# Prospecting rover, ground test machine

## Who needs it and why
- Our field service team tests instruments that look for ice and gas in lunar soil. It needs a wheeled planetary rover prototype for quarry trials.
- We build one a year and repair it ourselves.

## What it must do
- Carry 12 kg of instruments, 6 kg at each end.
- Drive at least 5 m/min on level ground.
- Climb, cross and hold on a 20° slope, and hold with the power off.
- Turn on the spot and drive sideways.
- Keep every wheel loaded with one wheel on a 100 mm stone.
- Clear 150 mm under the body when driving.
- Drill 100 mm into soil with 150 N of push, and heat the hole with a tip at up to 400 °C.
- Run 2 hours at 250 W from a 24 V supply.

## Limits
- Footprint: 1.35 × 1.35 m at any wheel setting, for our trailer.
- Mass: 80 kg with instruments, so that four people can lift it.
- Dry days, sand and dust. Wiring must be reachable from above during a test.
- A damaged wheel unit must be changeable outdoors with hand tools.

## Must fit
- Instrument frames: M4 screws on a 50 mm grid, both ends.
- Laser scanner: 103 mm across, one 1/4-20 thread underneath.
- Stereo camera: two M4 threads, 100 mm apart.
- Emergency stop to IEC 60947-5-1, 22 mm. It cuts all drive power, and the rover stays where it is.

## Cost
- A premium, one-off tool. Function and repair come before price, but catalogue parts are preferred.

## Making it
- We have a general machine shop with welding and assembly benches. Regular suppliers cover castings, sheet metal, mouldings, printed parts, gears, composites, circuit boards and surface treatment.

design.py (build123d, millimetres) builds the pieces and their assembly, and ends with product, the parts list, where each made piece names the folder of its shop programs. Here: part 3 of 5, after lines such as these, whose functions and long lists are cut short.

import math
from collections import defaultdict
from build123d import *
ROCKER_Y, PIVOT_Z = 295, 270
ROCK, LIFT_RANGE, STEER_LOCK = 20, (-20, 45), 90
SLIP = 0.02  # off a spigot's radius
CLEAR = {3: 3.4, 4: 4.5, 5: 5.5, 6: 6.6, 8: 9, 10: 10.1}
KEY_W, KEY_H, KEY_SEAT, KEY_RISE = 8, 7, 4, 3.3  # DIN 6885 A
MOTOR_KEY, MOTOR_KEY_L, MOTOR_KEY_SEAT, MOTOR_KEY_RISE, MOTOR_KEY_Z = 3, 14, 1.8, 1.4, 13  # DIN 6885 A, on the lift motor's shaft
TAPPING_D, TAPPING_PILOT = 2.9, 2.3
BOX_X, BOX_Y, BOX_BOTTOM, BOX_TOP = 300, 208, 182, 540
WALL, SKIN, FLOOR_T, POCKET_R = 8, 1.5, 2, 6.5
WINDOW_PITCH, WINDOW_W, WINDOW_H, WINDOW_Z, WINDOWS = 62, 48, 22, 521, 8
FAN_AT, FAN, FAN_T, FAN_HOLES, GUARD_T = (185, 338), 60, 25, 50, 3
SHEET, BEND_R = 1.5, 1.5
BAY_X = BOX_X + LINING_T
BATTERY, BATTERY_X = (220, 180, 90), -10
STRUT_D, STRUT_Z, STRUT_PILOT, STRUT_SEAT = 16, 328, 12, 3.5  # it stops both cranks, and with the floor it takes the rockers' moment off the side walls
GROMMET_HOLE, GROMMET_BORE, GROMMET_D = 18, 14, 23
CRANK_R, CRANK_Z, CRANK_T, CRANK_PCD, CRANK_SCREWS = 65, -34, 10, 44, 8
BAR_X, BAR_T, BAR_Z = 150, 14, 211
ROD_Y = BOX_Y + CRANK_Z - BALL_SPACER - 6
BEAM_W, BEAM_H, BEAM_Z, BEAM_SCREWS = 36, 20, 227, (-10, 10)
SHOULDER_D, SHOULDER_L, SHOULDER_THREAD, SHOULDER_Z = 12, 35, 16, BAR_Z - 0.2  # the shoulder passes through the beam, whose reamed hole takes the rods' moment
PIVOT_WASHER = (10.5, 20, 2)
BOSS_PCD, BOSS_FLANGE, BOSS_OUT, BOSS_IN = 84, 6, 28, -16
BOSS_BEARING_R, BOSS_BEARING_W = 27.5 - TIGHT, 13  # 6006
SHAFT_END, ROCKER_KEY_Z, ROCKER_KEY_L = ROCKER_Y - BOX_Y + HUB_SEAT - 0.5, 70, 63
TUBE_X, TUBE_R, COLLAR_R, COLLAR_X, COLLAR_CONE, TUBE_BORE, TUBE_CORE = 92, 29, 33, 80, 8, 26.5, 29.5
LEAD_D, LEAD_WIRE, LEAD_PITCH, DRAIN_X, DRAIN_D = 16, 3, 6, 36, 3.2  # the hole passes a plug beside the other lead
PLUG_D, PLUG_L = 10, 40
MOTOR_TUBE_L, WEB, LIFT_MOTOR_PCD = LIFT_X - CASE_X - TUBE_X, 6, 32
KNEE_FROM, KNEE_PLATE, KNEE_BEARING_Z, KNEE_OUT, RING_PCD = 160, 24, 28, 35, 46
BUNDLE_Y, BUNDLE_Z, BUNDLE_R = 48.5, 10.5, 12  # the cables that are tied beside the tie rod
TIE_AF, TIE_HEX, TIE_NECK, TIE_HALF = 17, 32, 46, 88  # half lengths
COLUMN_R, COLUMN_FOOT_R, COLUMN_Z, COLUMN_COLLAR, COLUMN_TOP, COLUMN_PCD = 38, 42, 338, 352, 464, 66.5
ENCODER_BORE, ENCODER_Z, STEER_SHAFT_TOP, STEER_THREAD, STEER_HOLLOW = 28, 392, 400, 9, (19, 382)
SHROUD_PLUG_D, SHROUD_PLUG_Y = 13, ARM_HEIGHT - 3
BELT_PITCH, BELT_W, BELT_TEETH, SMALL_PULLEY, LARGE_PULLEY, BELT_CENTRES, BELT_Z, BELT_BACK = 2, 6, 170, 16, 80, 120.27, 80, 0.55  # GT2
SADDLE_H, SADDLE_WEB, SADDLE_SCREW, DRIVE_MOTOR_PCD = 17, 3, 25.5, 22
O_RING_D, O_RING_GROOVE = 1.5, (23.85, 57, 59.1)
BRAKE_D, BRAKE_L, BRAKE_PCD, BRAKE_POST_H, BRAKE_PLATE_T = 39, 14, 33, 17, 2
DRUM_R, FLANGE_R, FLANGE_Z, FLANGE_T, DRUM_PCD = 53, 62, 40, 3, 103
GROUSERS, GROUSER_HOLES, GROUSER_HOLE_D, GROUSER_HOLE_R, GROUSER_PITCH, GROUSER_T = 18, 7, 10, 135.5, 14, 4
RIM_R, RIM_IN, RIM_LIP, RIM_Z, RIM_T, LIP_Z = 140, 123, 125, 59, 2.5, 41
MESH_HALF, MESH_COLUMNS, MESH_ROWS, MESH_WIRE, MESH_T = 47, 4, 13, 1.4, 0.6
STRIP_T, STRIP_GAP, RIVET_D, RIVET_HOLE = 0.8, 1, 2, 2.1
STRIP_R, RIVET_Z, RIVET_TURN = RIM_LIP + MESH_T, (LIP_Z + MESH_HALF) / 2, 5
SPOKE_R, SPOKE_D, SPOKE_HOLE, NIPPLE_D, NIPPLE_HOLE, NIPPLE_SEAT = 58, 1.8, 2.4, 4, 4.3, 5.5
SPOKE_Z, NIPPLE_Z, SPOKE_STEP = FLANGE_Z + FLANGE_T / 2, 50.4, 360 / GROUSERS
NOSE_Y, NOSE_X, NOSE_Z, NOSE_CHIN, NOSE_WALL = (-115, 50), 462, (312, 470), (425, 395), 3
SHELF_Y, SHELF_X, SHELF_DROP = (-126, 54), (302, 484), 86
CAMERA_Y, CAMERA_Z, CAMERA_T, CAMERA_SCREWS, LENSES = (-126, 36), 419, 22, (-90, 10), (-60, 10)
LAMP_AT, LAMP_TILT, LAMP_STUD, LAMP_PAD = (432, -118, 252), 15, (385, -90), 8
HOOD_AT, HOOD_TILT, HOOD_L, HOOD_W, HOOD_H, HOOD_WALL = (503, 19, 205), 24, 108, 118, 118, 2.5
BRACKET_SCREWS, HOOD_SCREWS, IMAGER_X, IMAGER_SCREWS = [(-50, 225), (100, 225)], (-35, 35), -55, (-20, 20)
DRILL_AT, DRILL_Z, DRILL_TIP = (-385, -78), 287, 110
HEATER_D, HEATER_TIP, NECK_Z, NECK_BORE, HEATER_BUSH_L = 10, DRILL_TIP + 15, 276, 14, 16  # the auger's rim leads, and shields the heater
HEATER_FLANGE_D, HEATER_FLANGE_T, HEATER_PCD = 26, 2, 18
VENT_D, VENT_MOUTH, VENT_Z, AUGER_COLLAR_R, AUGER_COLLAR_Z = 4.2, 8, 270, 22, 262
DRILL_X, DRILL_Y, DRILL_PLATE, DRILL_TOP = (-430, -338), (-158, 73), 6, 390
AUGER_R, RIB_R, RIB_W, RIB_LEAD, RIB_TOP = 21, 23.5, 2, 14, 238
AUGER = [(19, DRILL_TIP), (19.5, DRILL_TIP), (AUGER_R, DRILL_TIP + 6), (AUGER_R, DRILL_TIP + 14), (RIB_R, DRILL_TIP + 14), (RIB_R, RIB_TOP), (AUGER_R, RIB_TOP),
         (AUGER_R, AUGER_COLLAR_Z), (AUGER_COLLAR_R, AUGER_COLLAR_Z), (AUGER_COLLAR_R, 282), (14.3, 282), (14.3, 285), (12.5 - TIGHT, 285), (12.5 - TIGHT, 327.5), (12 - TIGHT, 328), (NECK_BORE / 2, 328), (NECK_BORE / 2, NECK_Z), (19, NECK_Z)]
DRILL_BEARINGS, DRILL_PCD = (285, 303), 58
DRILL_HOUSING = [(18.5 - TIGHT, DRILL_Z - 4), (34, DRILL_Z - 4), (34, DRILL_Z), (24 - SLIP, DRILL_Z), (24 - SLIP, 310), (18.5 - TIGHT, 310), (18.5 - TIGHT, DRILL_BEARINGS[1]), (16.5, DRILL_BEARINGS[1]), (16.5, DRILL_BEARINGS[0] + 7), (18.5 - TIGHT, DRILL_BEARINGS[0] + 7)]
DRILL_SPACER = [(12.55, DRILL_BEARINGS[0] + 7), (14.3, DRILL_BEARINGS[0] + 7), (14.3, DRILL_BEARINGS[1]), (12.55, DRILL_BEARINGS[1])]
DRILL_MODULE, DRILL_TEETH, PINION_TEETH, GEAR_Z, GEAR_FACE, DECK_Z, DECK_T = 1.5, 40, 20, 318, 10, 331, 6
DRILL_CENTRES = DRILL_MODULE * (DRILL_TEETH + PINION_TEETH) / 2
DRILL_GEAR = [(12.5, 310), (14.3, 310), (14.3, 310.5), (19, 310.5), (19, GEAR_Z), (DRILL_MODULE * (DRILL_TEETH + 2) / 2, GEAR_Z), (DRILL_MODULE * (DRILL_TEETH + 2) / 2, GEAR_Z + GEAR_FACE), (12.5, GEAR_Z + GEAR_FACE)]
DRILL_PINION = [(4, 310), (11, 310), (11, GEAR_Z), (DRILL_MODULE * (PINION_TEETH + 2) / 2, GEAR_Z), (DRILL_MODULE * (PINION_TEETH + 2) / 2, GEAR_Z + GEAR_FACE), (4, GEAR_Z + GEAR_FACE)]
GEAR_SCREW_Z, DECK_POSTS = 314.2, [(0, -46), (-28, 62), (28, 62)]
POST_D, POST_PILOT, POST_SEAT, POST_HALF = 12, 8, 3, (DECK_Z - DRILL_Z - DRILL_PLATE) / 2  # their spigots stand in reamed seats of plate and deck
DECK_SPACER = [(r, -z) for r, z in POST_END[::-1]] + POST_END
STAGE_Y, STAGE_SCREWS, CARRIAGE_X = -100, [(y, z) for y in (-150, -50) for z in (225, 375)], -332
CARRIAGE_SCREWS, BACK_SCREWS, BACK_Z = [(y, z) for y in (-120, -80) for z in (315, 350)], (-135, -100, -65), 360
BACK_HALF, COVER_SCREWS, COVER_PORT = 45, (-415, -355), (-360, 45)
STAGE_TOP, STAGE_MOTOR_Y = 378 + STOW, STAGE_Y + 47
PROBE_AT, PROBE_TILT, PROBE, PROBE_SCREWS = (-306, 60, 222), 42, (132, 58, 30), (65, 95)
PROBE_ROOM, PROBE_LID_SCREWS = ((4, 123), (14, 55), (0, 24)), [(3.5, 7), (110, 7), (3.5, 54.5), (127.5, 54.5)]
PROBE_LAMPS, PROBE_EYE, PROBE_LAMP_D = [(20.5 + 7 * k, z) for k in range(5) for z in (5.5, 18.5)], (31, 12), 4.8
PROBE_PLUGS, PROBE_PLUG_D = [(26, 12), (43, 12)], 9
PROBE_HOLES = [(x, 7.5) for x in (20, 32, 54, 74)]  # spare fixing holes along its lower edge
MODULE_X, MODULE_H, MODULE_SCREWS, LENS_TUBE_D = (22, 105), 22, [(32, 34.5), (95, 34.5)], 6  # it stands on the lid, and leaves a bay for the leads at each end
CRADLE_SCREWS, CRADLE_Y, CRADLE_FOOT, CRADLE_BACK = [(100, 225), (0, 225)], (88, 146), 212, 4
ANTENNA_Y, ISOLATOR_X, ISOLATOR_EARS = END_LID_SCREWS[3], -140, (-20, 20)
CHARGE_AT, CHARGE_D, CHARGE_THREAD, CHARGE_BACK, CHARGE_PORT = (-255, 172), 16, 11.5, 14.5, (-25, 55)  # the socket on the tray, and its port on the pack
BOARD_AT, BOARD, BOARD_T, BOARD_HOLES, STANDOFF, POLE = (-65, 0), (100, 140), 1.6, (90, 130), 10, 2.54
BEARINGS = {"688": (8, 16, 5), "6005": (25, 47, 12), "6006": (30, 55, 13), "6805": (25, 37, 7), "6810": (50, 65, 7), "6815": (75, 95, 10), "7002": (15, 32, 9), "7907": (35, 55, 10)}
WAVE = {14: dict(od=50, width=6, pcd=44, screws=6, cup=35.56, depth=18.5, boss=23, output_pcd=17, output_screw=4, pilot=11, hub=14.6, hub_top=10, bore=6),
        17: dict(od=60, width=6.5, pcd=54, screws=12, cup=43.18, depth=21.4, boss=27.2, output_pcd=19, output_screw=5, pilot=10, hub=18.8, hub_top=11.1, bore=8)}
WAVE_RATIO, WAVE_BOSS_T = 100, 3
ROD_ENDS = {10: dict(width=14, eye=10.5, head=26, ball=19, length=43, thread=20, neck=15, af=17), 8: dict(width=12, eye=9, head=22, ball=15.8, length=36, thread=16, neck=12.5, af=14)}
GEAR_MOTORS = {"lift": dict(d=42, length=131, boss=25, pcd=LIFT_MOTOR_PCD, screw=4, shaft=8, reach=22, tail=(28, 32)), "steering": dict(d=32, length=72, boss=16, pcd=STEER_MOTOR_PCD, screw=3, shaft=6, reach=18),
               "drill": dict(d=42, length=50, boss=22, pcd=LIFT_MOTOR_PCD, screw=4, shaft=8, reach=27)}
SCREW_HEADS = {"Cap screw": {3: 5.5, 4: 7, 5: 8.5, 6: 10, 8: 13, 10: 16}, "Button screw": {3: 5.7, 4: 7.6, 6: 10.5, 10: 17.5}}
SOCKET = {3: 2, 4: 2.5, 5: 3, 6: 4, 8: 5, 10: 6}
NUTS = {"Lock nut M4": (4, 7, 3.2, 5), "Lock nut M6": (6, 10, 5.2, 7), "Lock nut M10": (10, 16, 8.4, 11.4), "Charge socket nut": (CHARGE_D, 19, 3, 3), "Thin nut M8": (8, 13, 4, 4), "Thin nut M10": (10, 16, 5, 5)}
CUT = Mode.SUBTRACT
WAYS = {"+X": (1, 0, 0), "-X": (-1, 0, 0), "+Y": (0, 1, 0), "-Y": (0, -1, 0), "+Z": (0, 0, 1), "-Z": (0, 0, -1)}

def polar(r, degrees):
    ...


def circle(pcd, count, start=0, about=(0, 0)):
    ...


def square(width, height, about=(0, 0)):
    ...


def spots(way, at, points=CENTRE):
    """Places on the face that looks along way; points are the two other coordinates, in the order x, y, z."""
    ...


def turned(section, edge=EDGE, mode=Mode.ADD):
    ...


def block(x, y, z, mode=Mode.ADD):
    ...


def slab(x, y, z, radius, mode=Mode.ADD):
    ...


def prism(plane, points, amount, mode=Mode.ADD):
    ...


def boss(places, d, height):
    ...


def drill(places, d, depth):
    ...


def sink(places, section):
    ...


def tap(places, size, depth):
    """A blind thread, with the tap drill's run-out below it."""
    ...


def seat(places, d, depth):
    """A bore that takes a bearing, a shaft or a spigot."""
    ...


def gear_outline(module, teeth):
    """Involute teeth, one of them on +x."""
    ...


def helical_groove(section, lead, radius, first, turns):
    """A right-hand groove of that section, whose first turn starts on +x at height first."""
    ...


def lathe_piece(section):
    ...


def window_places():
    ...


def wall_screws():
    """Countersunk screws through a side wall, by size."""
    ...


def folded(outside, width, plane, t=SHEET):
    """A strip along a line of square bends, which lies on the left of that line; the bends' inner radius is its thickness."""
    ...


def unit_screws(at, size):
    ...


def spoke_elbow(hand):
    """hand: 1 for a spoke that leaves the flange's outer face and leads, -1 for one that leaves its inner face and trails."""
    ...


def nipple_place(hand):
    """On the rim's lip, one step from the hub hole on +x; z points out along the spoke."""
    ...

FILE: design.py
def make_drill_cover():
    (x0, x1), (y0, y1) = DRILL_X, DRILL_Y
    foot, relief = DRILL_Z - 2, BEND_R
    with BuildPart() as cover:
        folded([(y1 + SHEET, foot), (y1 + SHEET, DRILL_TOP), (y0 - SHEET, DRILL_TOP), (y0 - SHEET, foot)], x1 - x0 - 2 * relief, Plane.YZ.offset(x0 + 2 * relief))
        folded([(x0 + 2 * relief, DRILL_TOP), (x0 - SHEET, DRILL_TOP), (x0 - SHEET, foot)], y1 - y0 - 4 * relief, Plane.XZ.offset(2 * relief - y1))
        block((x0 - SHEET, x0), (y0 - SHEET, y1 + SHEET), (foot, DRILL_TOP - 6))
        for y in (y0 - SHEET, y1):
            block((x0 + 0.5, x0 + 2 * relief), (y, y + SHEET), (foot, DRILL_TOP - 6))
        drill(spots("+Y", y1 + SHEET, [(x, DRILL_Z + DRILL_PLATE / 2) for x in COVER_SCREWS]), CLEAR[3], y1 - y0 + 2 * SHEET)
        drill(spots("+Z", DRILL_TOP, [COVER_PORT]), GROMMET_HOLE, SHEET)
    return cover.part


def make_drill_housing():
    with BuildPart() as housing:
        turned(DRILL_HOUSING)
        drill(spots("+Z", DRILL_Z, circle(DRILL_PCD, 6)), CLEAR[4], 4)
    return housing.part


def make_drill_spacer():
    return lathe_piece(DRILL_SPACER)


def make_auger():  # the demonstrator carries no gas analyser, so the gas leaves by the vent
    flute = [(AUGER_R + 0.1, RIB_W / 2), (RIB_R + 1, RIB_W / 2), (RIB_R + 1, RIB_LEAD - RIB_W / 2), (AUGER_R + 0.1, RIB_LEAD - RIB_W / 2)]
    with BuildPart() as auger:
        turned(AUGER, 0)
        helical_groove(flute, RIB_LEAD, AUGER_R, DRILL_TIP - RIB_LEAD / 2, 10)
        block((-8, 8), (-13, -12), (GEAR_SCREW_Z - 3, GEAR_SCREW_Z + 3), CUT)
        sink(spots("-Y", -AUGER_COLLAR_R, [(0, VENT_Z)]), [(0, 0), (VENT_MOUTH / 2, 0), (VENT_D / 2, (VENT_D - VENT_MOUTH) / 2), (VENT_D / 2, -5), (0, -5)])
    return auger.part


def spur_gear(section, teeth):
    with BuildPart() as gear:
        turned(section, 0)
        with BuildSketch(Plane.XY.offset(GEAR_Z)):
            Circle(DRILL_MODULE * teeth)
            Polygon(*gear_outline(DRILL_MODULE, teeth), align=None, mode=CUT)
        extrude(amount=GEAR_FACE, mode=CUT)
        drill(spots("-Y", -20, [(0, GEAR_SCREW_Z)]), 4, 20)
    return gear.part


def make_drill_gear():
    return spur_gear(DRILL_GEAR, DRILL_TEETH)


def make_drill_pinion():
    return spur_gear(DRILL_PINION, PINION_TEETH)


def make_deck_spacer():
    with BuildPart() as post:
        turned(DECK_SPACER)
        tap(spots("+Z", DECK_SPACER[-1][1]) + spots("-Z", DECK_SPACER[0][1]), 4, 10)
    return post.part


def make_drill_deck():
    with BuildPart() as deck:
        slab((-36, 36), (-54, 70), (0, DECK_T), 6)
        drill(spots("+Z", DECK_T), HEATER_D + 1, DECK_T)
        drill(spots("+Z", DECK_T, circle(HEATER_PCD, 2)), 3, DECK_T)
        seat(spots("+Z", DECK_T, [(0, DRILL_CENTRES)]), GEAR_MOTORS["drill"]["boss"] + 2 * SLIP, DECK_T)
        drill(spots("+Z", DECK_T, circle(LIFT_MOTOR_PCD, 4, 45, (0, DRILL_CENTRES)) + DECK_POSTS), CLEAR[4], DECK_T)
        seat(spots("-Z", 0, DECK_POSTS), POST_PILOT, POST_SEAT)
    return deck.part


def probe_place():
    """x runs down the spectrometer's length to its lowest corner, z away from the wall."""
    return Pos(PROBE_AT) * Rot(PROBE_TILT, 0, 0) * Location(Plane((0, 0, 0), x_dir=(0, -1, 0), z_dir=(-1, 0, 0))) * Pos(-PROBE[0], 0, 0)


def make_spectrometer():
    length, width, depth = PROBE
    with BuildPart() as probe:
        block((0, length), (0, width), (0, depth))
        for x0, x1 in ((4, 42), (46, 84), (88, 128)):
            for y0, y1 in ((4, 19), (21.5, 36.5), (39, 54)):
                slab((x0, x1), (y0, y1), (depth - 3, depth), 3.5, CUT)
        drill(spots("+Z", depth - 3, PROBE_HOLES), CLEAR[4], 6)
        slab(*PROBE_ROOM, POCKET_R, CUT)
        drill(spots("+X", length, [*PROBE_LAMPS, PROBE_EYE]), PROBE_LAMP_D, 12)
        drill(spots("-X", 0, PROBE_PLUGS), PROBE_PLUG_D, 7)
        tap(spots("-Z", 0, PROBE_LID_SCREWS), 3, 7.5)
        tap(spots("-Y", 0, [(length - u, depth / 2) for u in PROBE_SCREWS]), 4, 9)
    return probe.part


def make_spectrometer_lid():
    with BuildPart() as lid:
        slab((0, PROBE[0]), (0, PROBE[1]), (-SHEET, 0), 1.5)
        drill(spots("+Z", 0, PROBE_LID_SCREWS + MODULE_SCREWS), CLEAR[3], SHEET)
    return lid.part


def make_spectrometer_cradle():
    (y0, y1), (x, y, z) = CRADLE_Y, PROBE_AT
    slope = lambda v: z + (v - y) * math.tan(math.radians(PROBE_TILT))
    drop, depth = 5 / math.cos(math.radians(PROBE_TILT)), PROBE[2] - BAY_X - x
    with BuildPart() as cradle:
        prism(Plane.YZ.offset(x - PROBE[2]), [(y0, CRADLE_FOOT), (y1, CRADLE_FOOT), (y1, slope(y1)), (y0, slope(y0))], depth)
        prism(Plane.YZ.offset(x - PROBE[2]), [(y0 + 5, CRADLE_FOOT + 5), (y1 - 5, CRADLE_FOOT + 5), (y1 - 5, slope(y1 - 5) - drop), (y0 + 5, slope(y0 + 5) - drop)], depth - CRADLE_BACK, CUT)
        block((-BAY_X - CRADLE_BACK, -BAY_X), (-12, y0), (CRADLE_FOOT, CRADLE_FOOT + 22))
        drill(spots("+X", -BAY_X, CRADLE_SCREWS), CLEAR[4], CRADLE_BACK)
        drill([probe_place() * p for p in spots("+Y", 0, [(PROBE[0] - u, PROBE[2] / 2) for u in PROBE_SCREWS])], CLEAR[4], 6)
        drill([probe_place() * p for p in spots("+Y", -5, [(PROBE[0] - u, PROBE[2] / 2) for u in PROBE_SCREWS])], 8.5, 80)  # for screw and key
    return cradle.part


# ---- Standard parts
def hexagon(af, z, mode=Mode.ADD):
    with BuildSketch(Plane.XY.offset(min(z))) as outline:
        RegularPolygon(af / 2, 6, major_radius=False)
    extrude(outline.sketch, abs(z[1] - z[0]), mode=mode)


def make_screw(kind, d, length):
    r, tip = d / 2, min(0.12 * d, 0.6)
    head = SCREW_HEADS.get(kind, {}).get(d, 2.24 * d) / 2
    top = {"Cap screw": [(r, 0), (head, 0), (head, 0.9 * d), (0.9 * head, d), (0, d)],
           "Button screw": [(r, 0), (head, 0), (head, 0.08 * d), (0.8 * head, 0.35 * d), (0.45 * head, 0.55 * d), (0, 0.55 * d)],
           "Countersunk screw": [(r, -0.62 * d), (head, 0), (0, 0)], "Set screw": [(r, 0), (0, 0)]}[kind]
    with BuildPart() as screw:
        turned([(0, -length), (r - tip, -length), (r, tip - length), *top], 0)
        hexagon(SOCKET[d] * (0.75 if kind == "Set screw" else 1), (top[-1][1] - 0.4 * d, top[-1][1]), CUT)
    return screw.part


def make_tapping_screw():
    r = TAPPING_D / 2
    return lathe_piece([(0, -9.5), (0.3, -9.5), (r, -7.2), (r, 0), (2.75, 0), (2.75, 1.4), (1.8, 2.4), (0, 2.4)])


def make_tripod_screw():
    with BuildPart() as screw:
        turned([(0, -8), (3.175, -8), (3.175, 0), (4.75, 0), (4.75, 6.35), (0, 6.35)])
        hexagon(4.76, (3, 6.35), CUT)
    return screw.part


def make_nut(name):
    d, af, flats, height = NUTS[name]
    with BuildPart() as nut:
        hexagon(af, (0, flats))
        boss(spots("+Z", 0), 0.9 * af, height)
        drill(spots("+Z", height), d, height)
    return nut.part


def make_sleeve(bore, outside, length):
    return lathe_piece([(bore / 2, 0), (outside / 2, 0), (outside / 2, length), (bore / 2, length)])


def make_pin(d, length):
    return lathe_piece([(0, 0), (d / 2, 0), (d / 2, length), (0, length)])


def make_threaded_rod():
    return lathe_piece([(0, -105), (4, -105), (4, 0), (0, 0)])


def make_key(length, width=KEY_W, height=KEY_H):
    with BuildPart() as key:
        with BuildSketch():
            SlotOverall(length, width)
        extrude(amount=height)
    return key.part


def make_rivet():
    r, grip = RIVET_D / 2, STRIP_R + STRIP_T - RIM_IN + 0.02
    return lathe_piece([(0, 1.2), (1.1, 0.9), (1.75, 0), (r, 0), (r, -grip), (1.75, -grip), (1.1, -grip - 0.9), (0, -grip - 1.2)])


def make_o_ring():
    with BuildPart() as ring:
        Torus(O_RING_GROOVE[0] + O_RING_D / 2, O_RING_D / 2)
    return ring.part


def make_clinch_nut():
    with BuildPart() as nut:
        turned([(2, -0.9), (2.7, -0.9), (2.7, 0), (3.95, 0), (3.95, 2), (2, 2)], 0)
    return nut.part


def make_standoff():
    with BuildPart() as standoff:
        hexagon(5.5, (0, STANDOFF))
        drill(spots("+Z", STANDOFF), 3, STANDOFF)
    return standoff.part


def make_shoulder_screw():
    with BuildPart() as screw:
        r, tip = SHOULDER_D / 2 - SLIP, -SHOULDER_L - SHOULDER_THREAD
        turned([(0, tip), (5, tip), (5, -SHOULDER_L), (r, -SHOULDER_L), (r, 0), (9, 0), (9, 9), (0, 9)])
        hexagon(6, (4, 9), CUT)
    return screw.part


def make_flanged_bush():
    return lathe_piece([(6, 0), (8, 0), (8, BAR_T), (11, BAR_T), (11, BAR_T + 2), (6, BAR_T + 2)])


def make_bearing_ring(number, outer):
    bore, outside, width = (BEARINGS[number][0] / 2, BEARINGS[number][1] / 2, BEARINGS[number][2])
    split, land = bore + 0.32 * (outside - bore), bore + 0.7 * (outside - bore)
    with BuildPart() as ring:
        if outer:  # with its balls and seals
            turned([(split + 0.03, 0.3), (land, 0.3), (land, 0), (outside, 0), (outside, width), (land, width), (land, width - 0.3), (split + 0.03, width - 0.3)], 0.3)
        else:
            turned([(bore, 0), (split, 0), (split, width), (bore, width)], 0.3)
    return ring.part


def make_lip_seal(bore, outside, width):
    r, R = bore / 2, outside / 2
    with BuildPart() as seal:
        turned([(r, 1), (r + 1.5, 0), (R, 0), (R, width), (R - 1.5, width), (R - 1.5, 1.5), (r + 2, 1.5), (r + 2, width - 1), (r, width - 2)], 0)
    return seal.part


def make_rod_end(d):
    s = ROD_ENDS[d]
    with BuildPart() as end:
        boss(spots("+Y", -s["eye"] / 2), s["head"], s["eye"])
        block((-s["neck"] / 2 + 1.5, s["neck"] / 2 - 1.5), (-s["eye"] / 2, s["eye"] / 2), (s["thread"] - s["length"] - 1, 0))
        boss(spots("+Z", -s["length"]), s["neck"], s["thread"] + 0.5)
        hexagon(s["af"], (-s["length"], 6.5 - s["length"]))
        drill(spots("-Z", -s["length"]), d, s["thread"])
        Sphere(s["ball"] / 2 + 0.03, mode=CUT)
    return end.part


def make_rod_end_ball(d):
    s = ROD_ENDS[d]
    with BuildPart() as ball:
        Sphere(s["ball"] / 2, rotation=(90, 0, 0))
        Box(s["ball"], s["width"], s["ball"], mode=Mode.INTERSECT)
        drill(spots("+Y", s["width"] / 2), d, s["width"])
    return ball.part


# ---- Drive units
def make_circular_spline(size):
    s = WAVE[size]
    with BuildPart() as ring:
        turned([(0.501 * s["cup"], 0), (s["od"] / 2, 0), (s["od"] / 2, s["width"]), (0.501 * s["cup"], s["width"])])
        drill(spots("+Z", s["width"], circle(s["pcd"], s["screws"])), 3.5, s["width"])
    return ring.part


def make_flexspline(size):
    s = WAVE[size]
    r, low, b, t = 0.4965 * s["cup"], -s["depth"], s["boss"] / 2, 0.6
    with BuildPart() as cup:
        turned([(s["pilot"] / 2, low), (b, low), (b, low + 0.3), (r - 2, low + 0.3), (r, low + 2.3), (r, s["width"]), (r - t, s["width"]), (r - t, low + 2.6), (r - 2.3, low + 0.9), (b, low + 0.9), (b, low + WAVE_BOSS_T), (s["pilot"] / 2, low + WAVE_BOSS_T)], 0)
        drill(spots("-Z", low, circle(s["output_pcd"], 6)), CLEAR[s["output_screw"]], WAVE_BOSS_T)
    return cup.part


def make_wave_generator(size):
    s = WAVE[size]
    r, w = 0.475 * s["cup"], s["width"] - 0.3
    with BuildPart() as plug:
        turned([(s["bore"] / 2, 0), (r, 0), (r, w), (r - 1.5, w), (r - 1.5, w - 1), (r - 4, w - 1), (r - 4, w), (s["hub"] / 2, w), (s["hub"] / 2, s["hub_top"]), (s["bore"] / 2, s["hub_top"])], 0)
        drill(spots("-Y", -r, [(0, s["hub_top"] - 1.9)]), 3, r)
    return plug.part


def make_gear_motor(name):
    s = GEAR_MOTORS[name]
    r, back = s["d"] / 2, -s["length"]
    tail_d, tail = s.get("tail", (s["d"] - 2, -0.12 * back))  # encoder and brake
    with BuildPart() as motor:
        turned([(0, back), (tail_d / 2, back), (tail_d / 2, back + tail), (r - 0.2, back + tail), (r - 0.2, 0.4 * back), (r, 0.4 * back), (r, 0), (s["boss"] / 2, 0), (s["boss"] / 2, 2.5), (s["shaft"] / 2 + 0.03, 2.5), (s["shaft"] / 2 + 0.03, -10), (0, -10)])
        drill(spots("+Z", 0, circle(s["pcd"], 4, 45)), s["screw"], 8)
        if name == "lift":
            drill(spots("+Z", -6.97), s["shaft"] + 4.1, 3.03)
    return motor.part


def motor_shaft(d, reach):
    with BuildPart() as shaft:
        turned([(0, -10), (d / 2, -10), (d / 2, reach), (0, reach)])
        block((-d, d), (-d, 0.5 - d / 2), (2.6, reach), CUT)
    return shaft.part


def make_gear_motor_shaft(name):
    return motor_shaft(GEAR_MOTORS[name]["shaft"], GEAR_MOTORS[name]["reach"])


def make_lift_motor_shaft():
    r, reach = GEAR_MOTORS["lift"]["shaft"] / 2, GEAR_MOTORS["lift"]["reach"]
    with BuildPart() as shaft:
        turned([(0, -10), (r + 2, -10), (r + 2, -7), (r, -7), (r, reach), (0, reach)])
        with BuildSketch(Plane.YZ.offset(r - MOTOR_KEY_SEAT)):
            with Locations((0, MOTOR_KEY_Z)):
                SlotOverall(MOTOR_KEY_L, MOTOR_KEY, rotation=90)
        extrude(amount=MOTOR_KEY, mode=CUT)
    return shaft.part


def make_wheel_brake():
    with BuildPart() as brake:
        turned([(7.05, 0), (BRAKE_D / 2, 0), (BRAKE_D / 2, BRAKE_L), (7.05, BRAKE_L), (7.05, 5.05), (13.5, 5.05), (13.5, 2.95), (7.05, 2.95)], 0)
        drill(spots("-Z", 0, circle(BRAKE_PCD, 3, 30)), 3, 7)
    return brake.part


def make_wheel_brake_rotor():
    with BuildPart() as rotor:
        turned([(4, 0.5), (7, 0.5), (7, 3), (13, 3), (13, 5), (7, 5), (7, 8), (4, 8)], 0)
        block((-4, 4), (-5, -3.52), (0.5, 8))  # it keys on the shaft's flat
    return rotor.part


def make_wheel_motor():
    with BuildPart() as motor:
        turned([(0, -25), (21.5, -25), (21.5, -8), (20, -8), (20, -6), (21.5, -6), (21.5, 0), (7.95, 0), (7.95, 1), (2.53, 1), (2.53, -10), (0, -10)])
        drill(spots("+Z", 0, circle(DRIVE_MOTOR_PCD, 3)), 3, 5.5)
    return motor.part


def make_wheel_motor_shaft():
    return motor_shaft(5, 15)


def pulley_radius(teeth):
    return teeth * BELT_PITCH / (2 * math.pi)


def belt_back():
    return pulley_radius(LARGE_PULLEY) + BELT_BACK


def belt_point(s, out):
    """The point s along the belt's pitch line and out beyond it; the large pulley is at the origin, the small one on +y."""
    large, small = pulley_radius(LARGE_PULLEY), pulley_radius(SMALL_PULLEY)
    a = math.asin((large - small) / BELT_CENTRES)
    run, arc = BELT_CENTRES * math.cos(a), small * (math.pi - 2 * a)
    if s < run:
        return (large + out) * math.cos(a) - s * math.sin(a), (large + out) * math.sin(a) + s * math.cos(a)
    if s < run + arc:
        t = a + (s - run) / small
        return (small + out) * math.cos(t), BELT_CENTRES + (small + out) * math.sin(t)
    if s < 2 * run + arc:
        x, y = belt_point(2 * run + arc - s, out)
        return -x, y
    t = math.pi - a + (s - 2 * run - arc) / large
    return (large + out) * math.cos(t), (large + out) * math.sin(t)


def make_belt():
    tooth = [(-0.5, -0.24), (-0.3, -0.85), (0.3, -0.85), (0.5, -0.24)]
    with BuildPart() as belt:
        with BuildSketch(Plane.XY.offset(-BELT_W / 2)):
            Polygon(*[belt_point((k + 0.5) * BELT_PITCH, BELT_BACK) for k in range(BELT_TEETH)], align=None)
            Polygon(*[belt_point((k + 0.5) * BELT_PITCH + u, h) for k in range(BELT_TEETH) for u, h in tooth], align=None, mode=CUT)
        extrude(amount=BELT_W)
    return belt.part


def make_pulley(teeth, bore, hub):
    pitch, tooth = pulley_radius(teeth), 360 / teeth
    x, y = belt_point(BELT_PITCH * (61.5 if teeth == SMALL_PULLEY else 150.5), 0)  # a belt tooth that lies on this pulley
    first = math.degrees(math.atan2(y - BELT_CENTRES * (teeth == SMALL_PULLEY), x))
    groove = [(-0.33, 0.254), (-0.24, 1), (0.24, 1), (0.33, 0.254)]
    with BuildPart() as pulley:
        with BuildSketch(Plane.XY.offset(-3.5)):
            Polygon(*[polar(pitch - depth, first + (k + u) * tooth) for k in range(teeth) for u, depth in groove], align=None)
        extrude(amount=7)
        boss(spots("+Z", 3.5), hub, 6)
        if teeth == SMALL_PULLEY:
            boss(spots("-Z", -3.5), hub, 0.8)  # flange
        drill(spots("+Z", 10), bore, 20)
        drill(spots("-Y", -hub, [(0, 6.3)]), 3, hub)
    return pulley.part


def make_encoder_ring():
    return make_sleeve(ENCODER_BORE, 41, 7)


def make_encoder_head():
    return lathe_piece([(0, 21), (4, 21), (4, COLUMN_R - 0.5), (0, COLUMN_R - 0.5)])


def make_knee_sensor():
    return lathe_piece([(14.6, KNEE_OUT + 0.5), (16.48, KNEE_OUT + 0.5), (16.48, KNEE_OUT + 3), (19, KNEE_OUT + 3), (19, KNEE_OUT + 10), (14.6, KNEE_OUT + 10)])


def make_knee_sensor_hub():
    return lathe_piece([(3.3, KNEE_OUT), (14.3, KNEE_OUT), (14.3, KNEE_OUT + 8), (3.3, KNEE_OUT + 8)])


def make_feed_stage():
    with BuildPart() as stage:
        block((-BAY_X - 5, -BAY_X), (STAGE_Y - 58, STAGE_Y + 58), (197, STAGE_TOP))
        for z in ((197, 209), (STAGE_TOP - 12, STAGE_TOP)):
            block((CARRIAGE_X + 3, -BAY_X - 5), (STAGE_Y - 34, STAGE_Y + 34), z)
            heads = [(STAGE_Y + y, sum(z) / 2) for y in (-24, 24)]  # sunk screws clamp the rails
            drill(spots("-X", CARRIAGE_X + 3, heads), 9, 4.5)
            boss(spots("-X", CARRIAGE_X + 7.5, heads), 7, 4)
            drill(spots("-X", CARRIAGE_X + 3.5, heads), 3, 2.5)
        for y, d in ((STAGE_Y - 24, 10), (STAGE_Y, 8), (STAGE_Y + 24, 10)):
            boss(spots("+Z", 209, [(-BAY_X - 16, y)]), d, STAGE_TOP - 12 - 209)
        slab((-BAY_X - 29, -BAY_X - 2), (STAGE_MOTOR_Y - 12, STAGE_MOTOR_Y + 12), (STAGE_TOP - 60, STAGE_TOP), 3)  # the motor, folded back
        block((CARRIAGE_X + 6, -BAY_X - 5), (STAGE_Y, STAGE_MOTOR_Y), (STAGE_TOP - 12, STAGE_TOP))
        drill(spots("+X", -BAY_X, STAGE_SCREWS), CLEAR[4], 5)
    return stage.part


def make_feed_carriage():
    with BuildPart() as carriage:
        block((CARRIAGE_X, -BAY_X - 6), (STAGE_Y - 34, STAGE_Y + 34), (300, 365))
        for y, d in ((STAGE_Y - 24, 10), (STAGE_Y, 8), (STAGE_Y + 24, 10)):
            drill(spots("+Z", 365, [(-BAY_X - 16, y)]), d + 0.06, 65)
        drill(spots("-X", CARRIAGE_X, CARRIAGE_SCREWS), 4, 9.5)
    return carriage.part


def make_heater_rod():
    r, flange, foot = HEATER_D / 2, HEATER_FLANGE_D / 2, DECK_Z + DECK_T
    with BuildPart() as rod:
        turned([(0, HEATER_TIP), (r, HEATER_TIP + 12), (r, foot), (flange, foot), (flange, foot + HEATER_FLANGE_T), (r, foot + HEATER_FLANGE_T), (r, foot + 8), (0, foot + 8)], 0)
        drill(spots("+Z", foot + HEATER_FLANGE_T, circle(HEATER_PCD, 2)), CLEAR[3], HEATER_FLANGE_T)
    return rod.part


# ---- Wheel parts
def spoke_end(hand):
    """Where a spoke's thread ends, seen from the middle of the flange."""
    return Pos(0, 0, -SPOKE_Z) * nipple_place(hand) * Pos(0, 0, -1)


def make_spoke(hand):
    """As it lies laced: from its head at a hub hole on +x straight to the rim, one step on."""
    face = hand * FLANGE_T / 2
    with BuildPart() as spoke:
        with BuildLine() as path:
            FilletPolyline((SPOKE_R, 0, -face), spoke_elbow(hand) - Vector(0, 0, SPOKE_Z), spoke_end(hand).position, radius=1.1)
        with BuildSketch(Plane.XY.offset(-face)):
            with Locations((SPOKE_R, 0)):
                Circle(SPOKE_D / 2)
        sweep(path=path.line)
        boss(spots("-Z" if hand > 0 else "+Z", -face, [(SPOKE_R, 0)]), 3.8, 1)
    return spoke.part


def make_nipple():
    r, seat_r = NIPPLE_D / 2, NIPPLE_SEAT / 2
    with BuildPart() as nipple:
        turned([(SPOKE_D / 2, -11), (r, -11), (r, r - seat_r), (3, 3 - seat_r), (2.5, 1.4), (SPOKE_D / 2, 1.4)], 0)
    return nipple.part


def make_mesh_band():
    """Warp wires run round the rim, and weft wires lie across them."""
    with BuildPart() as band:
        with BuildSketch(Plane.XZ):
            with Locations((RIM_LIP + 0.2, 0)):
                with GridLocations(0, 2 * (MESH_HALF - 1) / (MESH_ROWS - 1), 1, MESH_ROWS):
                    Rectangle(0.4, MESH_WIRE)
        revolve(axis=Axis.Z)
        with BuildSketch():
            with PolarLocations(STRIP_R - 0.2, GROUSERS * MESH_COLUMNS, SPOKE_STEP / MESH_COLUMNS / 2):
                Rectangle(0.39, MESH_WIRE)
        extrude(amount=MESH_HALF, both=True)
    return band.part


# ---- Electrical units
def make_unit(size, holes=None, thread=3):
    """A cased module with two tapped holes in its base and a row of sockets on top."""
    length, width, height = size
    with BuildPart() as unit:
        slab((-length / 2, length / 2), (-width / 2, width / 2), (0, height), 3)
        for x in (-length / 4, length / 4):
            block((x - 9, x + 9), (-6, 6), (height, height + 5))
        drill(spots("-Z", 0, holes or unit_screws((0, 0), size)), thread, 2 * thread + 1)
    return unit.part


def inertial_place():
    return Pos(0, -BOX_Y, 0) * facing(1) * Pos(BAR_X, BEAM_Z + BEAM_H / 2, WALL)


def inertial_screws():
    return [(x, 0) for x in BEAM_SCREWS]


def make_charge_socket():
    r = CHARGE_D / 2
    with BuildPart() as socket:
        turned([(0, -CHARGE_BACK), (4.5, -CHARGE_BACK), (4.5, -10), (7, -10), (7, -2.5), (9.5, -2.5), (9.5, 0), (r, 0), (r, CHARGE_THREAD), (0, CHARGE_THREAD)])
        drill(spots("+Z", CHARGE_THREAD, circle(6, 2)), 2.5, 8)
    return socket.part

def make_battery():
    with BuildPart() as battery:
        slab((-BATTERY[0] / 2, BATTERY[0] / 2), (-BATTERY[1] / 2, BATTERY[1] / 2), (0, BATTERY[2]), 5)
        block((-12, 12), (-15, 15), (BATTERY[2], BATTERY[2] + 12))  # socket
        boss(spots("+Z", BATTERY[2], [CHARGE_PORT]), 14, 12)
    return battery.part


def make_fan():
    with BuildPart() as fan:
        slab((-FAN / 2, FAN / 2), (-FAN / 2, FAN / 2), (0, FAN_T), 4)
        drill(spots("+Z", FAN_T), FAN - 3, FAN_T)
        boss(spots("+Z", 2), 26, FAN_T - 2)
        with Locations((0, 0, FAN_T - 1)):
            Box(FAN - 1, 3, 2)
            Box(3, FAN - 1, 2)
        with Locations(*[Rot(0, 0, k * 360 / 7) * Pos(19, 0, 11) * Rot(50, 0, 0) for k in range(7)]):
            Box(16, 16, 1)
        drill(spots("-Z", 0, square(FAN_HOLES, FAN_HOLES)), CLEAR[4], FAN_T)
    return fan.part


def make_fan_guard():
    with BuildPart() as guard:
        with BuildSketch():
            RectangleRounded(FAN + 8, FAN + 8, 4)
            for r in (29, 22, 15):
                Circle(r, mode=CUT)
                Circle(r - 4.5)
            for angle in (45, -45):
                Rectangle(FAN, 2.5, rotation=angle)
        extrude(amount=GUARD_T)
        drill(spots("+Z", GUARD_T, square(FAN_HOLES, FAN_HOLES)), CLEAR[4], GUARD_T)
    return guard.part


def make_stop_body():
    return lathe_piece([(0, -47), (10.5, -47), (10.5, -14), (11, -14), (11, 0), (17, 0), (17, 14), (0, 14)])


def make_stop_ring():
    return make_pin(36, 3)


def make_stop_head():
    return lathe_piece([(0, 17), (19, 17), (20, 42), (18, 45), (10, 47), (0, 47.5)])


def make_stop_nut():
    return make_sleeve(22, 29, 6)


def make_antenna():
    return lathe_piece([(0, -8), (2, -8), (2, 0), (13, 0), (13, 8), (9, 14), (5, 16), (4, 116), (2.5, 120), (0, 120)])


def make_isolator():
    with BuildPart() as plug:
        slab((-16, 16), (-7, 7), (0, 36), 4)
        slab((-24, 24), (-4, 4), (0, 3), 2)
        drill(spots("+Z", 3, [(x, 0) for x in ISOLATOR_EARS]), CLEAR[3], 3)
    return plug.part


def make_cable_ring():
    with BuildPart() as ring:
        slab((-8, 8), (-6, 6), (0, 2), 2)
        with Locations(Pos(0, 0, 15.5) * Rot(90, 0, 0)):
            Torus(13.5, 1.3)
    return ring.part


def make_lead_plug():
    """A mated pair, which hangs in the cable."""
    r = PLUG_D / 2
    return lathe_piece([(0, 0), (r - 1.5, 0), (r - 0.7, 12), (r, 12), (r, PLUG_L - 12), (r - 0.7, PLUG_L - 12), (r - 0.7, PLUG_L), (0, PLUG_L)])


def make_drive_plug():
    """Socket and plug, mated."""
    r = SHROUD_PLUG_D / 2
    return lathe_piece([(0, -14), (r - 0.1, -14), (r - 0.1, 0), (r + 1.5, 0), (r + 1.5, 9), (r + 0.8, 9), (r, 24), (0, 24)])


def make_spectrometer_module():
    (_, end), (y0, y1), _ = PROBE_ROOM
    with BuildPart() as module:
        slab(MODULE_X, (y0 + 1, y1 - 1), (0, MODULE_H), 2)
        boss(spots("+X", MODULE_X[1], [PROBE_EYE]), LENS_TUBE_D, end - 0.5 - MODULE_X[1])
        drill(spots("+X", end - 0.5, [PROBE_EYE]), PROBE_LAMP_D, 1)  # lens
        drill(spots("-Z", 0, MODULE_SCREWS), 3, 6)
    return module.part


def make_spectrometer_plug():
    r, wall = PROBE_PLUG_D / 2, PROBE_ROOM[0][0] + 0.1
    return lathe_piece([(0, -wall), (r - 0.1, -wall), (r - 0.1, 0), (r + 1, 0), (r + 1, 20), (r - 1.5, 32), (0, 32)])


def make_spectrometer_lamp():
    r, wall = PROBE_LAMP_D / 2, PROBE[0] - PROBE_ROOM[0][1] + 0.1
    return lathe_piece([(0, -wall), (r - 0.05, -wall), (r - 0.05, 0), (r / 2, 1), (0, 1.2)])


def make_grommet():
    bore, neck, lip = GROMMET_BORE / 2, GROMMET_HOLE / 2, GROMMET_D / 2
    with BuildPart() as grommet:
        turned([(bore, -1.5), (lip, -1.5), (lip, 0), (neck, 0), (neck, SHEET), (lip, SHEET), (lip, SHEET + 1.5), (bore, SHEET + 1.5)], 0)
    return grommet.part


def make_lead_grommet():
    """As it lies in the rocker tube's wall, the tube along x; it is slit from the side to both holes."""
    neck, lip = LEAD_D / 2, LEAD_D / 2 + 1.5
    with BuildPart() as grommet:
        turned([(0, TUBE_BORE - 3.5), (neck, TUBE_BORE - 3.5), (lip, TUBE_BORE - 2.5), (lip, TUBE_R + 0.5), (neck, TUBE_R + 1), (0, TUBE_R + 1)], 0)
        with BuildPart(mode=CUT):
            boss(spots("+X", -LEAD_D), 2 * TUBE_R, 2 * LEAD_D)
            drill(spots("+X", LEAD_D), 2 * TUBE_BORE, 2 * LEAD_D)
            drill(spots("+Z", TUBE_R + 1), LEAD_D, TUBE_R)
        drill(spots("+Z", TUBE_R + 1, circle(LEAD_PITCH, 2)), LEAD_WIRE, TUBE_R)
    return grommet.part


def make_cable_tie():
    """Round the corners of the tie rod's hexagon, and the cables beside it on +x."""
    corner = TIE_AF / math.sqrt(3)
    with BuildPart() as tie:
        with BuildSketch(Plane.XY.offset(-1.8)):
            for out, mode in ((1.1, Mode.ADD), (0, CUT)):
                with BuildSketch(mode=Mode.PRIVATE) as loop:
                    Circle(corner + out)
                    with Locations((math.hypot(BUNDLE_Y, BUNDLE_Z), 0)):
                        Circle(BUNDLE_R + out)
                    make_hull()
                add(loop.sketch, mode=mode)
        extrude(amount=3.6)
    return tie.part


def make_scanner_base():
    with BuildPart() as base:
        turned([(0, 0), (51.65, 0), (51.65, 19), (0, 19)])
        drill(spots("-Z", 0), 6.35, 8)
    return base.part


def make_scanner_window():
    return lathe_piece([(0, 19), (50.8, 19), (50.8, 57), (0, 57)])


def make_scanner_cap():
    return lathe_piece([(0, 57), (51.65, 57), (51.65, 69.7), (49.65, 71.7), (0, 71.7)])


def camera_lamps():
    return [(LENSES[0] - 6 + k * 23, CAMERA_Z + s * 18) for k in range(5) for s in (-1, 1)]


def make_stereo_camera():
    x0, x1, (y0, y1) = SHELF_X[1], SHELF_X[1] + CAMERA_T, CAMERA_Y
    with BuildPart() as camera:
        block((x0, x1), (y0 + 36, y1 + 6), (CAMERA_Z - 25, CAMERA_Z + 25))
        fillet(camera.edges().filter_by(Axis.X), 5)
        block((x0, x1), (y0, y0 + 36), (CAMERA_Z - 17, CAMERA_Z + 19))
        block((x0 + 3, x1 - 3), (y0 - 12, y0), (CAMERA_Z - 8, CAMERA_Z + 10))
        for way, z in (("+Z", CAMERA_Z + 19), ("-Z", CAMERA_Z - 17)):  # plugs
            boss(spots(way, z, [(x0 + 12, y0 + 18)]), 19, 24)
            boss(spots(way, z, [(x0 + 12, y0 + 18)]), 9, 42)
        drill(spots("+X", x1, [(y, CAMERA_Z) for y in LENSES]), 20, 3)
        boss(spots("+X", x1 - 3, [(y, CAMERA_Z) for y in LENSES]), 12, 2)
        drill(spots("-X", x0, [(y, CAMERA_Z) for y in CAMERA_SCREWS]), 4, 8)
    return camera.part


def make_camera_lamp():
    return lathe_piece([(0, 0), (2.5, 0), (2.5, 0.6), (1.2, 1.4), (0, 1.5)])


def lamp_plane(depth):
    return Plane(Pos(LAMP_AT) * Rot(0, LAMP_TILT, 0) * spots("+X", -depth)[0])


def make_lamp_housing():
    with BuildPart() as lamp:
        for depth, width, height in ((0, 150, 92), (24, 150, 96), (26, 146, 92), (58, 136, 80), (70, 110, 56)):
            with BuildSketch(lamp_plane(depth)):
                RectangleRounded(width, height, 9)
        loft(ruled=True)
        with BuildSketch(lamp_plane(0)):
            RectangleRounded(128, 70, 5)
        extrude(amount=-7, mode=CUT)
        boss(spots("-Z", NOSE_Z[0], [LAMP_STUD]), 22, 20)
        drill(spots("+Z", NOSE_Z[0], [LAMP_STUD]), 6, 12)
    return lamp.part


def make_lamp_lens():
    with BuildPart() as lens:
        with BuildSketch(lamp_plane(7)):
            RectangleRounded(128, 70, 5)
        extrude(amount=4)
        with BuildSketch(lamp_plane(3)):  # flutes
            with GridLocations(7, 42, 17, 2):
                Rectangle(3.5, 18)
            Rectangle(120, 6)
        extrude(amount=1)
    return lens.part


def make_imager():
    z = HOOD_H / 2
    with BuildPart() as imager:
        block((IMAGER_X - 25, IMAGER_X + 20), (-15, 15), (z - 15, z + 15))
        block((IMAGER_X - 8, IMAGER_X + 8), (-26, 26), (z - 15, z - 12))
        boss(spots("+X", IMAGER_X + 20, [(0, z)]), 29, -IMAGER_X - 23.5)
        drill(spots("+Z", z - 12, [(IMAGER_X, y) for y in IMAGER_SCREWS]), CLEAR[3], 3)
    return imager.part


# ---- Putting it together: each copy's place and body, and the order of work
PLACES, BODIES = defaultdict(list), defaultdict(list)
JOINS, JOINTS, LOOPS, COUPLES, DRIVES, STOPS, WHEELS, ORDER = [], [], [], [], [], [], [], []
BENCHES = [[]]
HERE, SIDEWAYS, OVER = Location(), Rot(90, 0, 0), Rot(180, 0, 0)
SIDES = {"right": -1, "left": 1}
ENDS = {"front": 1, "rear": -1}


def point(place, *offset):
    return [round(v, 4) for v in (place * Pos(*offset) if offset else place).position]


def direction(place, way):
    return [round(v, 6) for v in (place * Pos(WAYS[way])).position - place.position]


def copy_of(piece, place, body):
    PLACES[piece].append(place)
    BODIES[body].append(name := f"{piece}-{len(PLACES[piece])}")
    return name


def step(names, way, travel, **more):
    BENCHES[-1].append({"put": names, **({"from": way, "travel": travel} if BENCHES[-1] and not {"in_place", "path"} & set(more) else {}), **more})


def put(piece, places, body, way="+Z", travel=30, joins=(), **more):
    """Copies that come in along their own way; joins: (the copy that holds them, how)."""
    many = isinstance(places, list)
    by_way = defaultdict(list)
    for place in places if many else [places]:
        by_way[tuple(direction(place, way))].append(copy_of(piece, place, body))
    names = [name for some in by_way.values() for name in some]
    for along, some in by_way.items():
        step(some, list(along), travel, **more)
    JOINS.extend([name, *join] for name in names for join in joins)
    return names if many else names[0]


def put_unit(parts, place, way="+Z", travel=30):
    """The parts of one bought unit, as (piece, body)."""
    names = [copy_of(piece, place, body) for piece, body in parts]
    step(names, direction(place, way), travel)
    return names


def screws(kind, d, length, frame, places, body):
    return put(f"{kind} M{d}x{length}", [frame * p for p in places], body, travel=length + 2)


def flange_screws(frame, places, body):
    """They are brought in between the two flanges of a motor tube, and torqued to 1.2 N m with a long ball-ended bit, 15 degrees off their axis."""
    for p in places:
        out = Vector(p.position.X, p.position.Y).normalized() * 45
        moves = [(frame * p * Pos(0, 0, 30)).position - (frame * p).position, (frame * Pos(out)).position - frame.position]
        BENCHES[-1].append({"put": [copy_of("Cap screw M3x12", frame * p, body)], "path": [[round(v, 3) for v in move] for move in moves]})


def bearing(number, place, outer_body, inner_body, way="+Z", seat=None, travel=30):
    names = put_unit([(f"Bearing {number} outer ring", outer_body), (f"Bearing {number} inner ring", inner_body)], place, way, travel)
    if seat:
        JOINS.append([names[0], seat, "press"])
    return names


def keys(frame, radius, seats, body):
    for z, length in seats:
        put(f"Key 8x7x{length}", frame * Pos(radius - KEY_SEAT, 0, z) * Rot(0, 90, 0), body, travel=10)


class aside:
    """What is put inside this block is built on a bench of its own, and then comes in as one."""

    def __init__(self, name, frame, way, travel, **more):
        self.name, self.way, self.travel, self.more = name, direction(frame, way), travel, more

    def __enter__(self):
        BENCHES.append([])

    def __exit__(self, *fault):
        ORDER.append({"group": self.name, "steps": BENCHES.pop()})
        step(["@" + self.name], self.way, self.travel, **self.more)


def hinge(name, on, frame, way="+Z", **more):
    """A joint, named after the body that it moves."""
    JOINTS.append({"name": name, "type": "hinge", "on": on, "moves": name, "at": point(frame), "axis": direction(frame, way), **more})


def facing(side):
    """x along the rover, y up, z away from the box on that side."""
    return Rot(0, 0, 90 + 90 * side) * SIDEWAYS


def link_with_rod_ends(d, near, far, body, near_body, far_body):
    """A lock nut and a rod end for each end of a rod; near and far: the balls, with the rod along their -z."""
    for place, held_by in ((near, near_body), (far, far_body)):
        put(f"Thin nut M{d}", place * Pos(0, 0, -ROD_ENDS[d]["length"]) * OVER, body, "-Z", 25)
        put_unit([(f"Rod end M{d}", body), (f"Rod end M{d} ball", held_by)], place, travel=25)


def build_side_wall(name, side):
    wall, rocker = Pos(0, side * BOX_Y, 0) * facing(-side), f"{name} rocker"
    pivot = Pos(0, side * BOX_Y, PIVOT_Z) * facing(side)
    with aside(f"{name} wall", wall, "-Z", 250):
        plate = put("Side wall", wall, "chassis")
        housing = put("Rocker boss", pivot, "chassis")
        screws("Cap screw", 5, 12, pivot, spots("+Z", BOSS_FLANGE, circle(BOSS_PCD, 6)), "chassis")
        bearing("6006", pivot * Pos(0, 0, BOSS_OUT - BOSS_BEARING_W), "chassis", rocker, seat=housing)
        put("Rocker spacer", pivot, rocker, "-Z", 40)
        bearing("6006", pivot * Pos(0, 0, BOSS_IN), "chassis", rocker, "-Z", housing)
        put("Rocker shaft", pivot, rocker, "-Z", 150)
        crank = put("Crank", pivot, rocker, "-Z")
        screws("Cap screw", 5, 16, pivot, spots("-Z", CRANK_Z, circle(CRANK_PCD, CRANK_SCREWS)), rocker)
        keys(pivot, 15, [(ROCKER_KEY_Z, ROCKER_KEY_L)], rocker)
        windows = {round(side * x): wall * Pos(x, WINDOW_Z, 0) for x in window_places()}
        put("Cable plate", [windows[x] for x in (-31, 31, 93)], "chassis", "-Z", 15, [(plate, "glue")])
        put("Window liner", windows[-93], "chassis", "-Z", 15, [(plate, "glue")])
        put("Window blank", [windows[x] for x in ((-217, -155, 155, 217) if side < 0 else (-217, -155))], "chassis", "-Z", 15, [(plate, "glue")])
    screws("Countersunk screw", 4, 20, wall, spots("-Z", 0, wall_screws()[4][:8]), "chassis")
    if not PLACES["Wall strut"]:  # it goes into the first wall, and the second closes over it
        put("Wall strut", Pos(0, 0, STRUT_Z) * SIDEWAYS, "chassis", "-Z", 40)
    screws("Countersunk screw", 6, 20, wall, spots("-Z", 0, wall_screws()[6]), "chassis")
    hinge(rocker, "chassis", Pos(0, side * ROCKER_Y, PIVOT_Z), "+Y", range=[-ROCK, ROCK])  # the ground moves it
    STOPS.extend({"joint": rocker, "at": at, "between": [crank, "Wall strut-1"]} for at in (-ROCK, ROCK))
    return wall, plate


def build_differential(walls):
    rod_z = PIVOT_Z - CRANK_R
    bar = Pos(BAR_X, 0, BAR_Z) * Rot(0, 0, 90)
    with aside("differential", HERE, "+Z", 380, path=[[40, 0, 0], [0, 0, 380]]):
        beam = put("Cross beam", Pos(BAR_X, 0, BEAM_Z) * Rot(0, 0, 90), "chassis")
        with aside("bar", HERE, "-Z", 30):
            lever = put("Differential bar", bar, "differential bar")
            put("Bar bush", bar, "differential bar", joins=[(lever, "press")])
        put("Shoulder screw", Pos(BAR_X, 0, SHOULDER_Z) * OVER, "chassis", travel=55, joins=[(beam, "glue")])  # with retaining compound
        put("Pivot washer", Pos(BAR_X, 0, SHOULDER_Z + SHOULDER_L), "chassis")
        put("Lock nut M10", Pos(BAR_X, 0, SHOULDER_Z + SHOULDER_L + PIVOT_WASHER[2]), "chassis")
        for name, side in SIDES.items():
            rod = f"{name} rod"
            near, far = Pos(0, side * ROD_Y, rod_z) * Rot(0, -90, 0), Pos(BAR_X, side * ROD_Y, rod_z) * Rot(0, 90, 0) * Rot(0, 0, 90)
            with aside(rod, HERE, "-Z", 20):
                put("Threaded rod", near * Pos(0, 0, (105 - BAR_X) / 2), rod)
                link_with_rod_ends(8, near, far, rod, f"{name} rocker", "differential bar")
            screws("Cap screw", 8, 25, HERE, spots("-Z", rod_z - 6, [(BAR_X, side * ROD_Y)]), "differential bar")
            JOINTS.append({"name": rod, "type": "ball", "on": f"{name} rocker", "moves": rod, "at": point(near), "axis": [0, 0, 1], "range": {"tilt": [-25, 25], "lean": [-6, 6], "turn": [-6, 6]}})
            LOOPS.append({"between": [rod, "differential bar"], "type": "ball", "at": point(far), "axis": [0, 0, 1]})
    hinge("differential bar", "chassis", bar, range=[-8, 8])
    for (name, side), (wall, plate) in zip(SIDES.items(), walls):
        screws("Countersunk screw", 5, 20, wall, spots("-Z", 0, [p for p in wall_screws()[5] if p[0] * side > 0]), "chassis")
        put("Ball spacer", spots("-Y" if side < 0 else "+Y", side * (ROD_Y + 6), [(0, rod_z)]), f"{name} rocker", path=[[-40, 0, 0], [0, -side * 40, 0], [0, 0, 350]])
        put("Cap screw M8x30", spots("+Y" if side < 0 else "-Y", side * (ROD_Y - 6), [(0, rod_z)]), f"{name} rocker", path=[[0, -side * 32, 0], [-40, 0, 0], [0, 0, 350]])
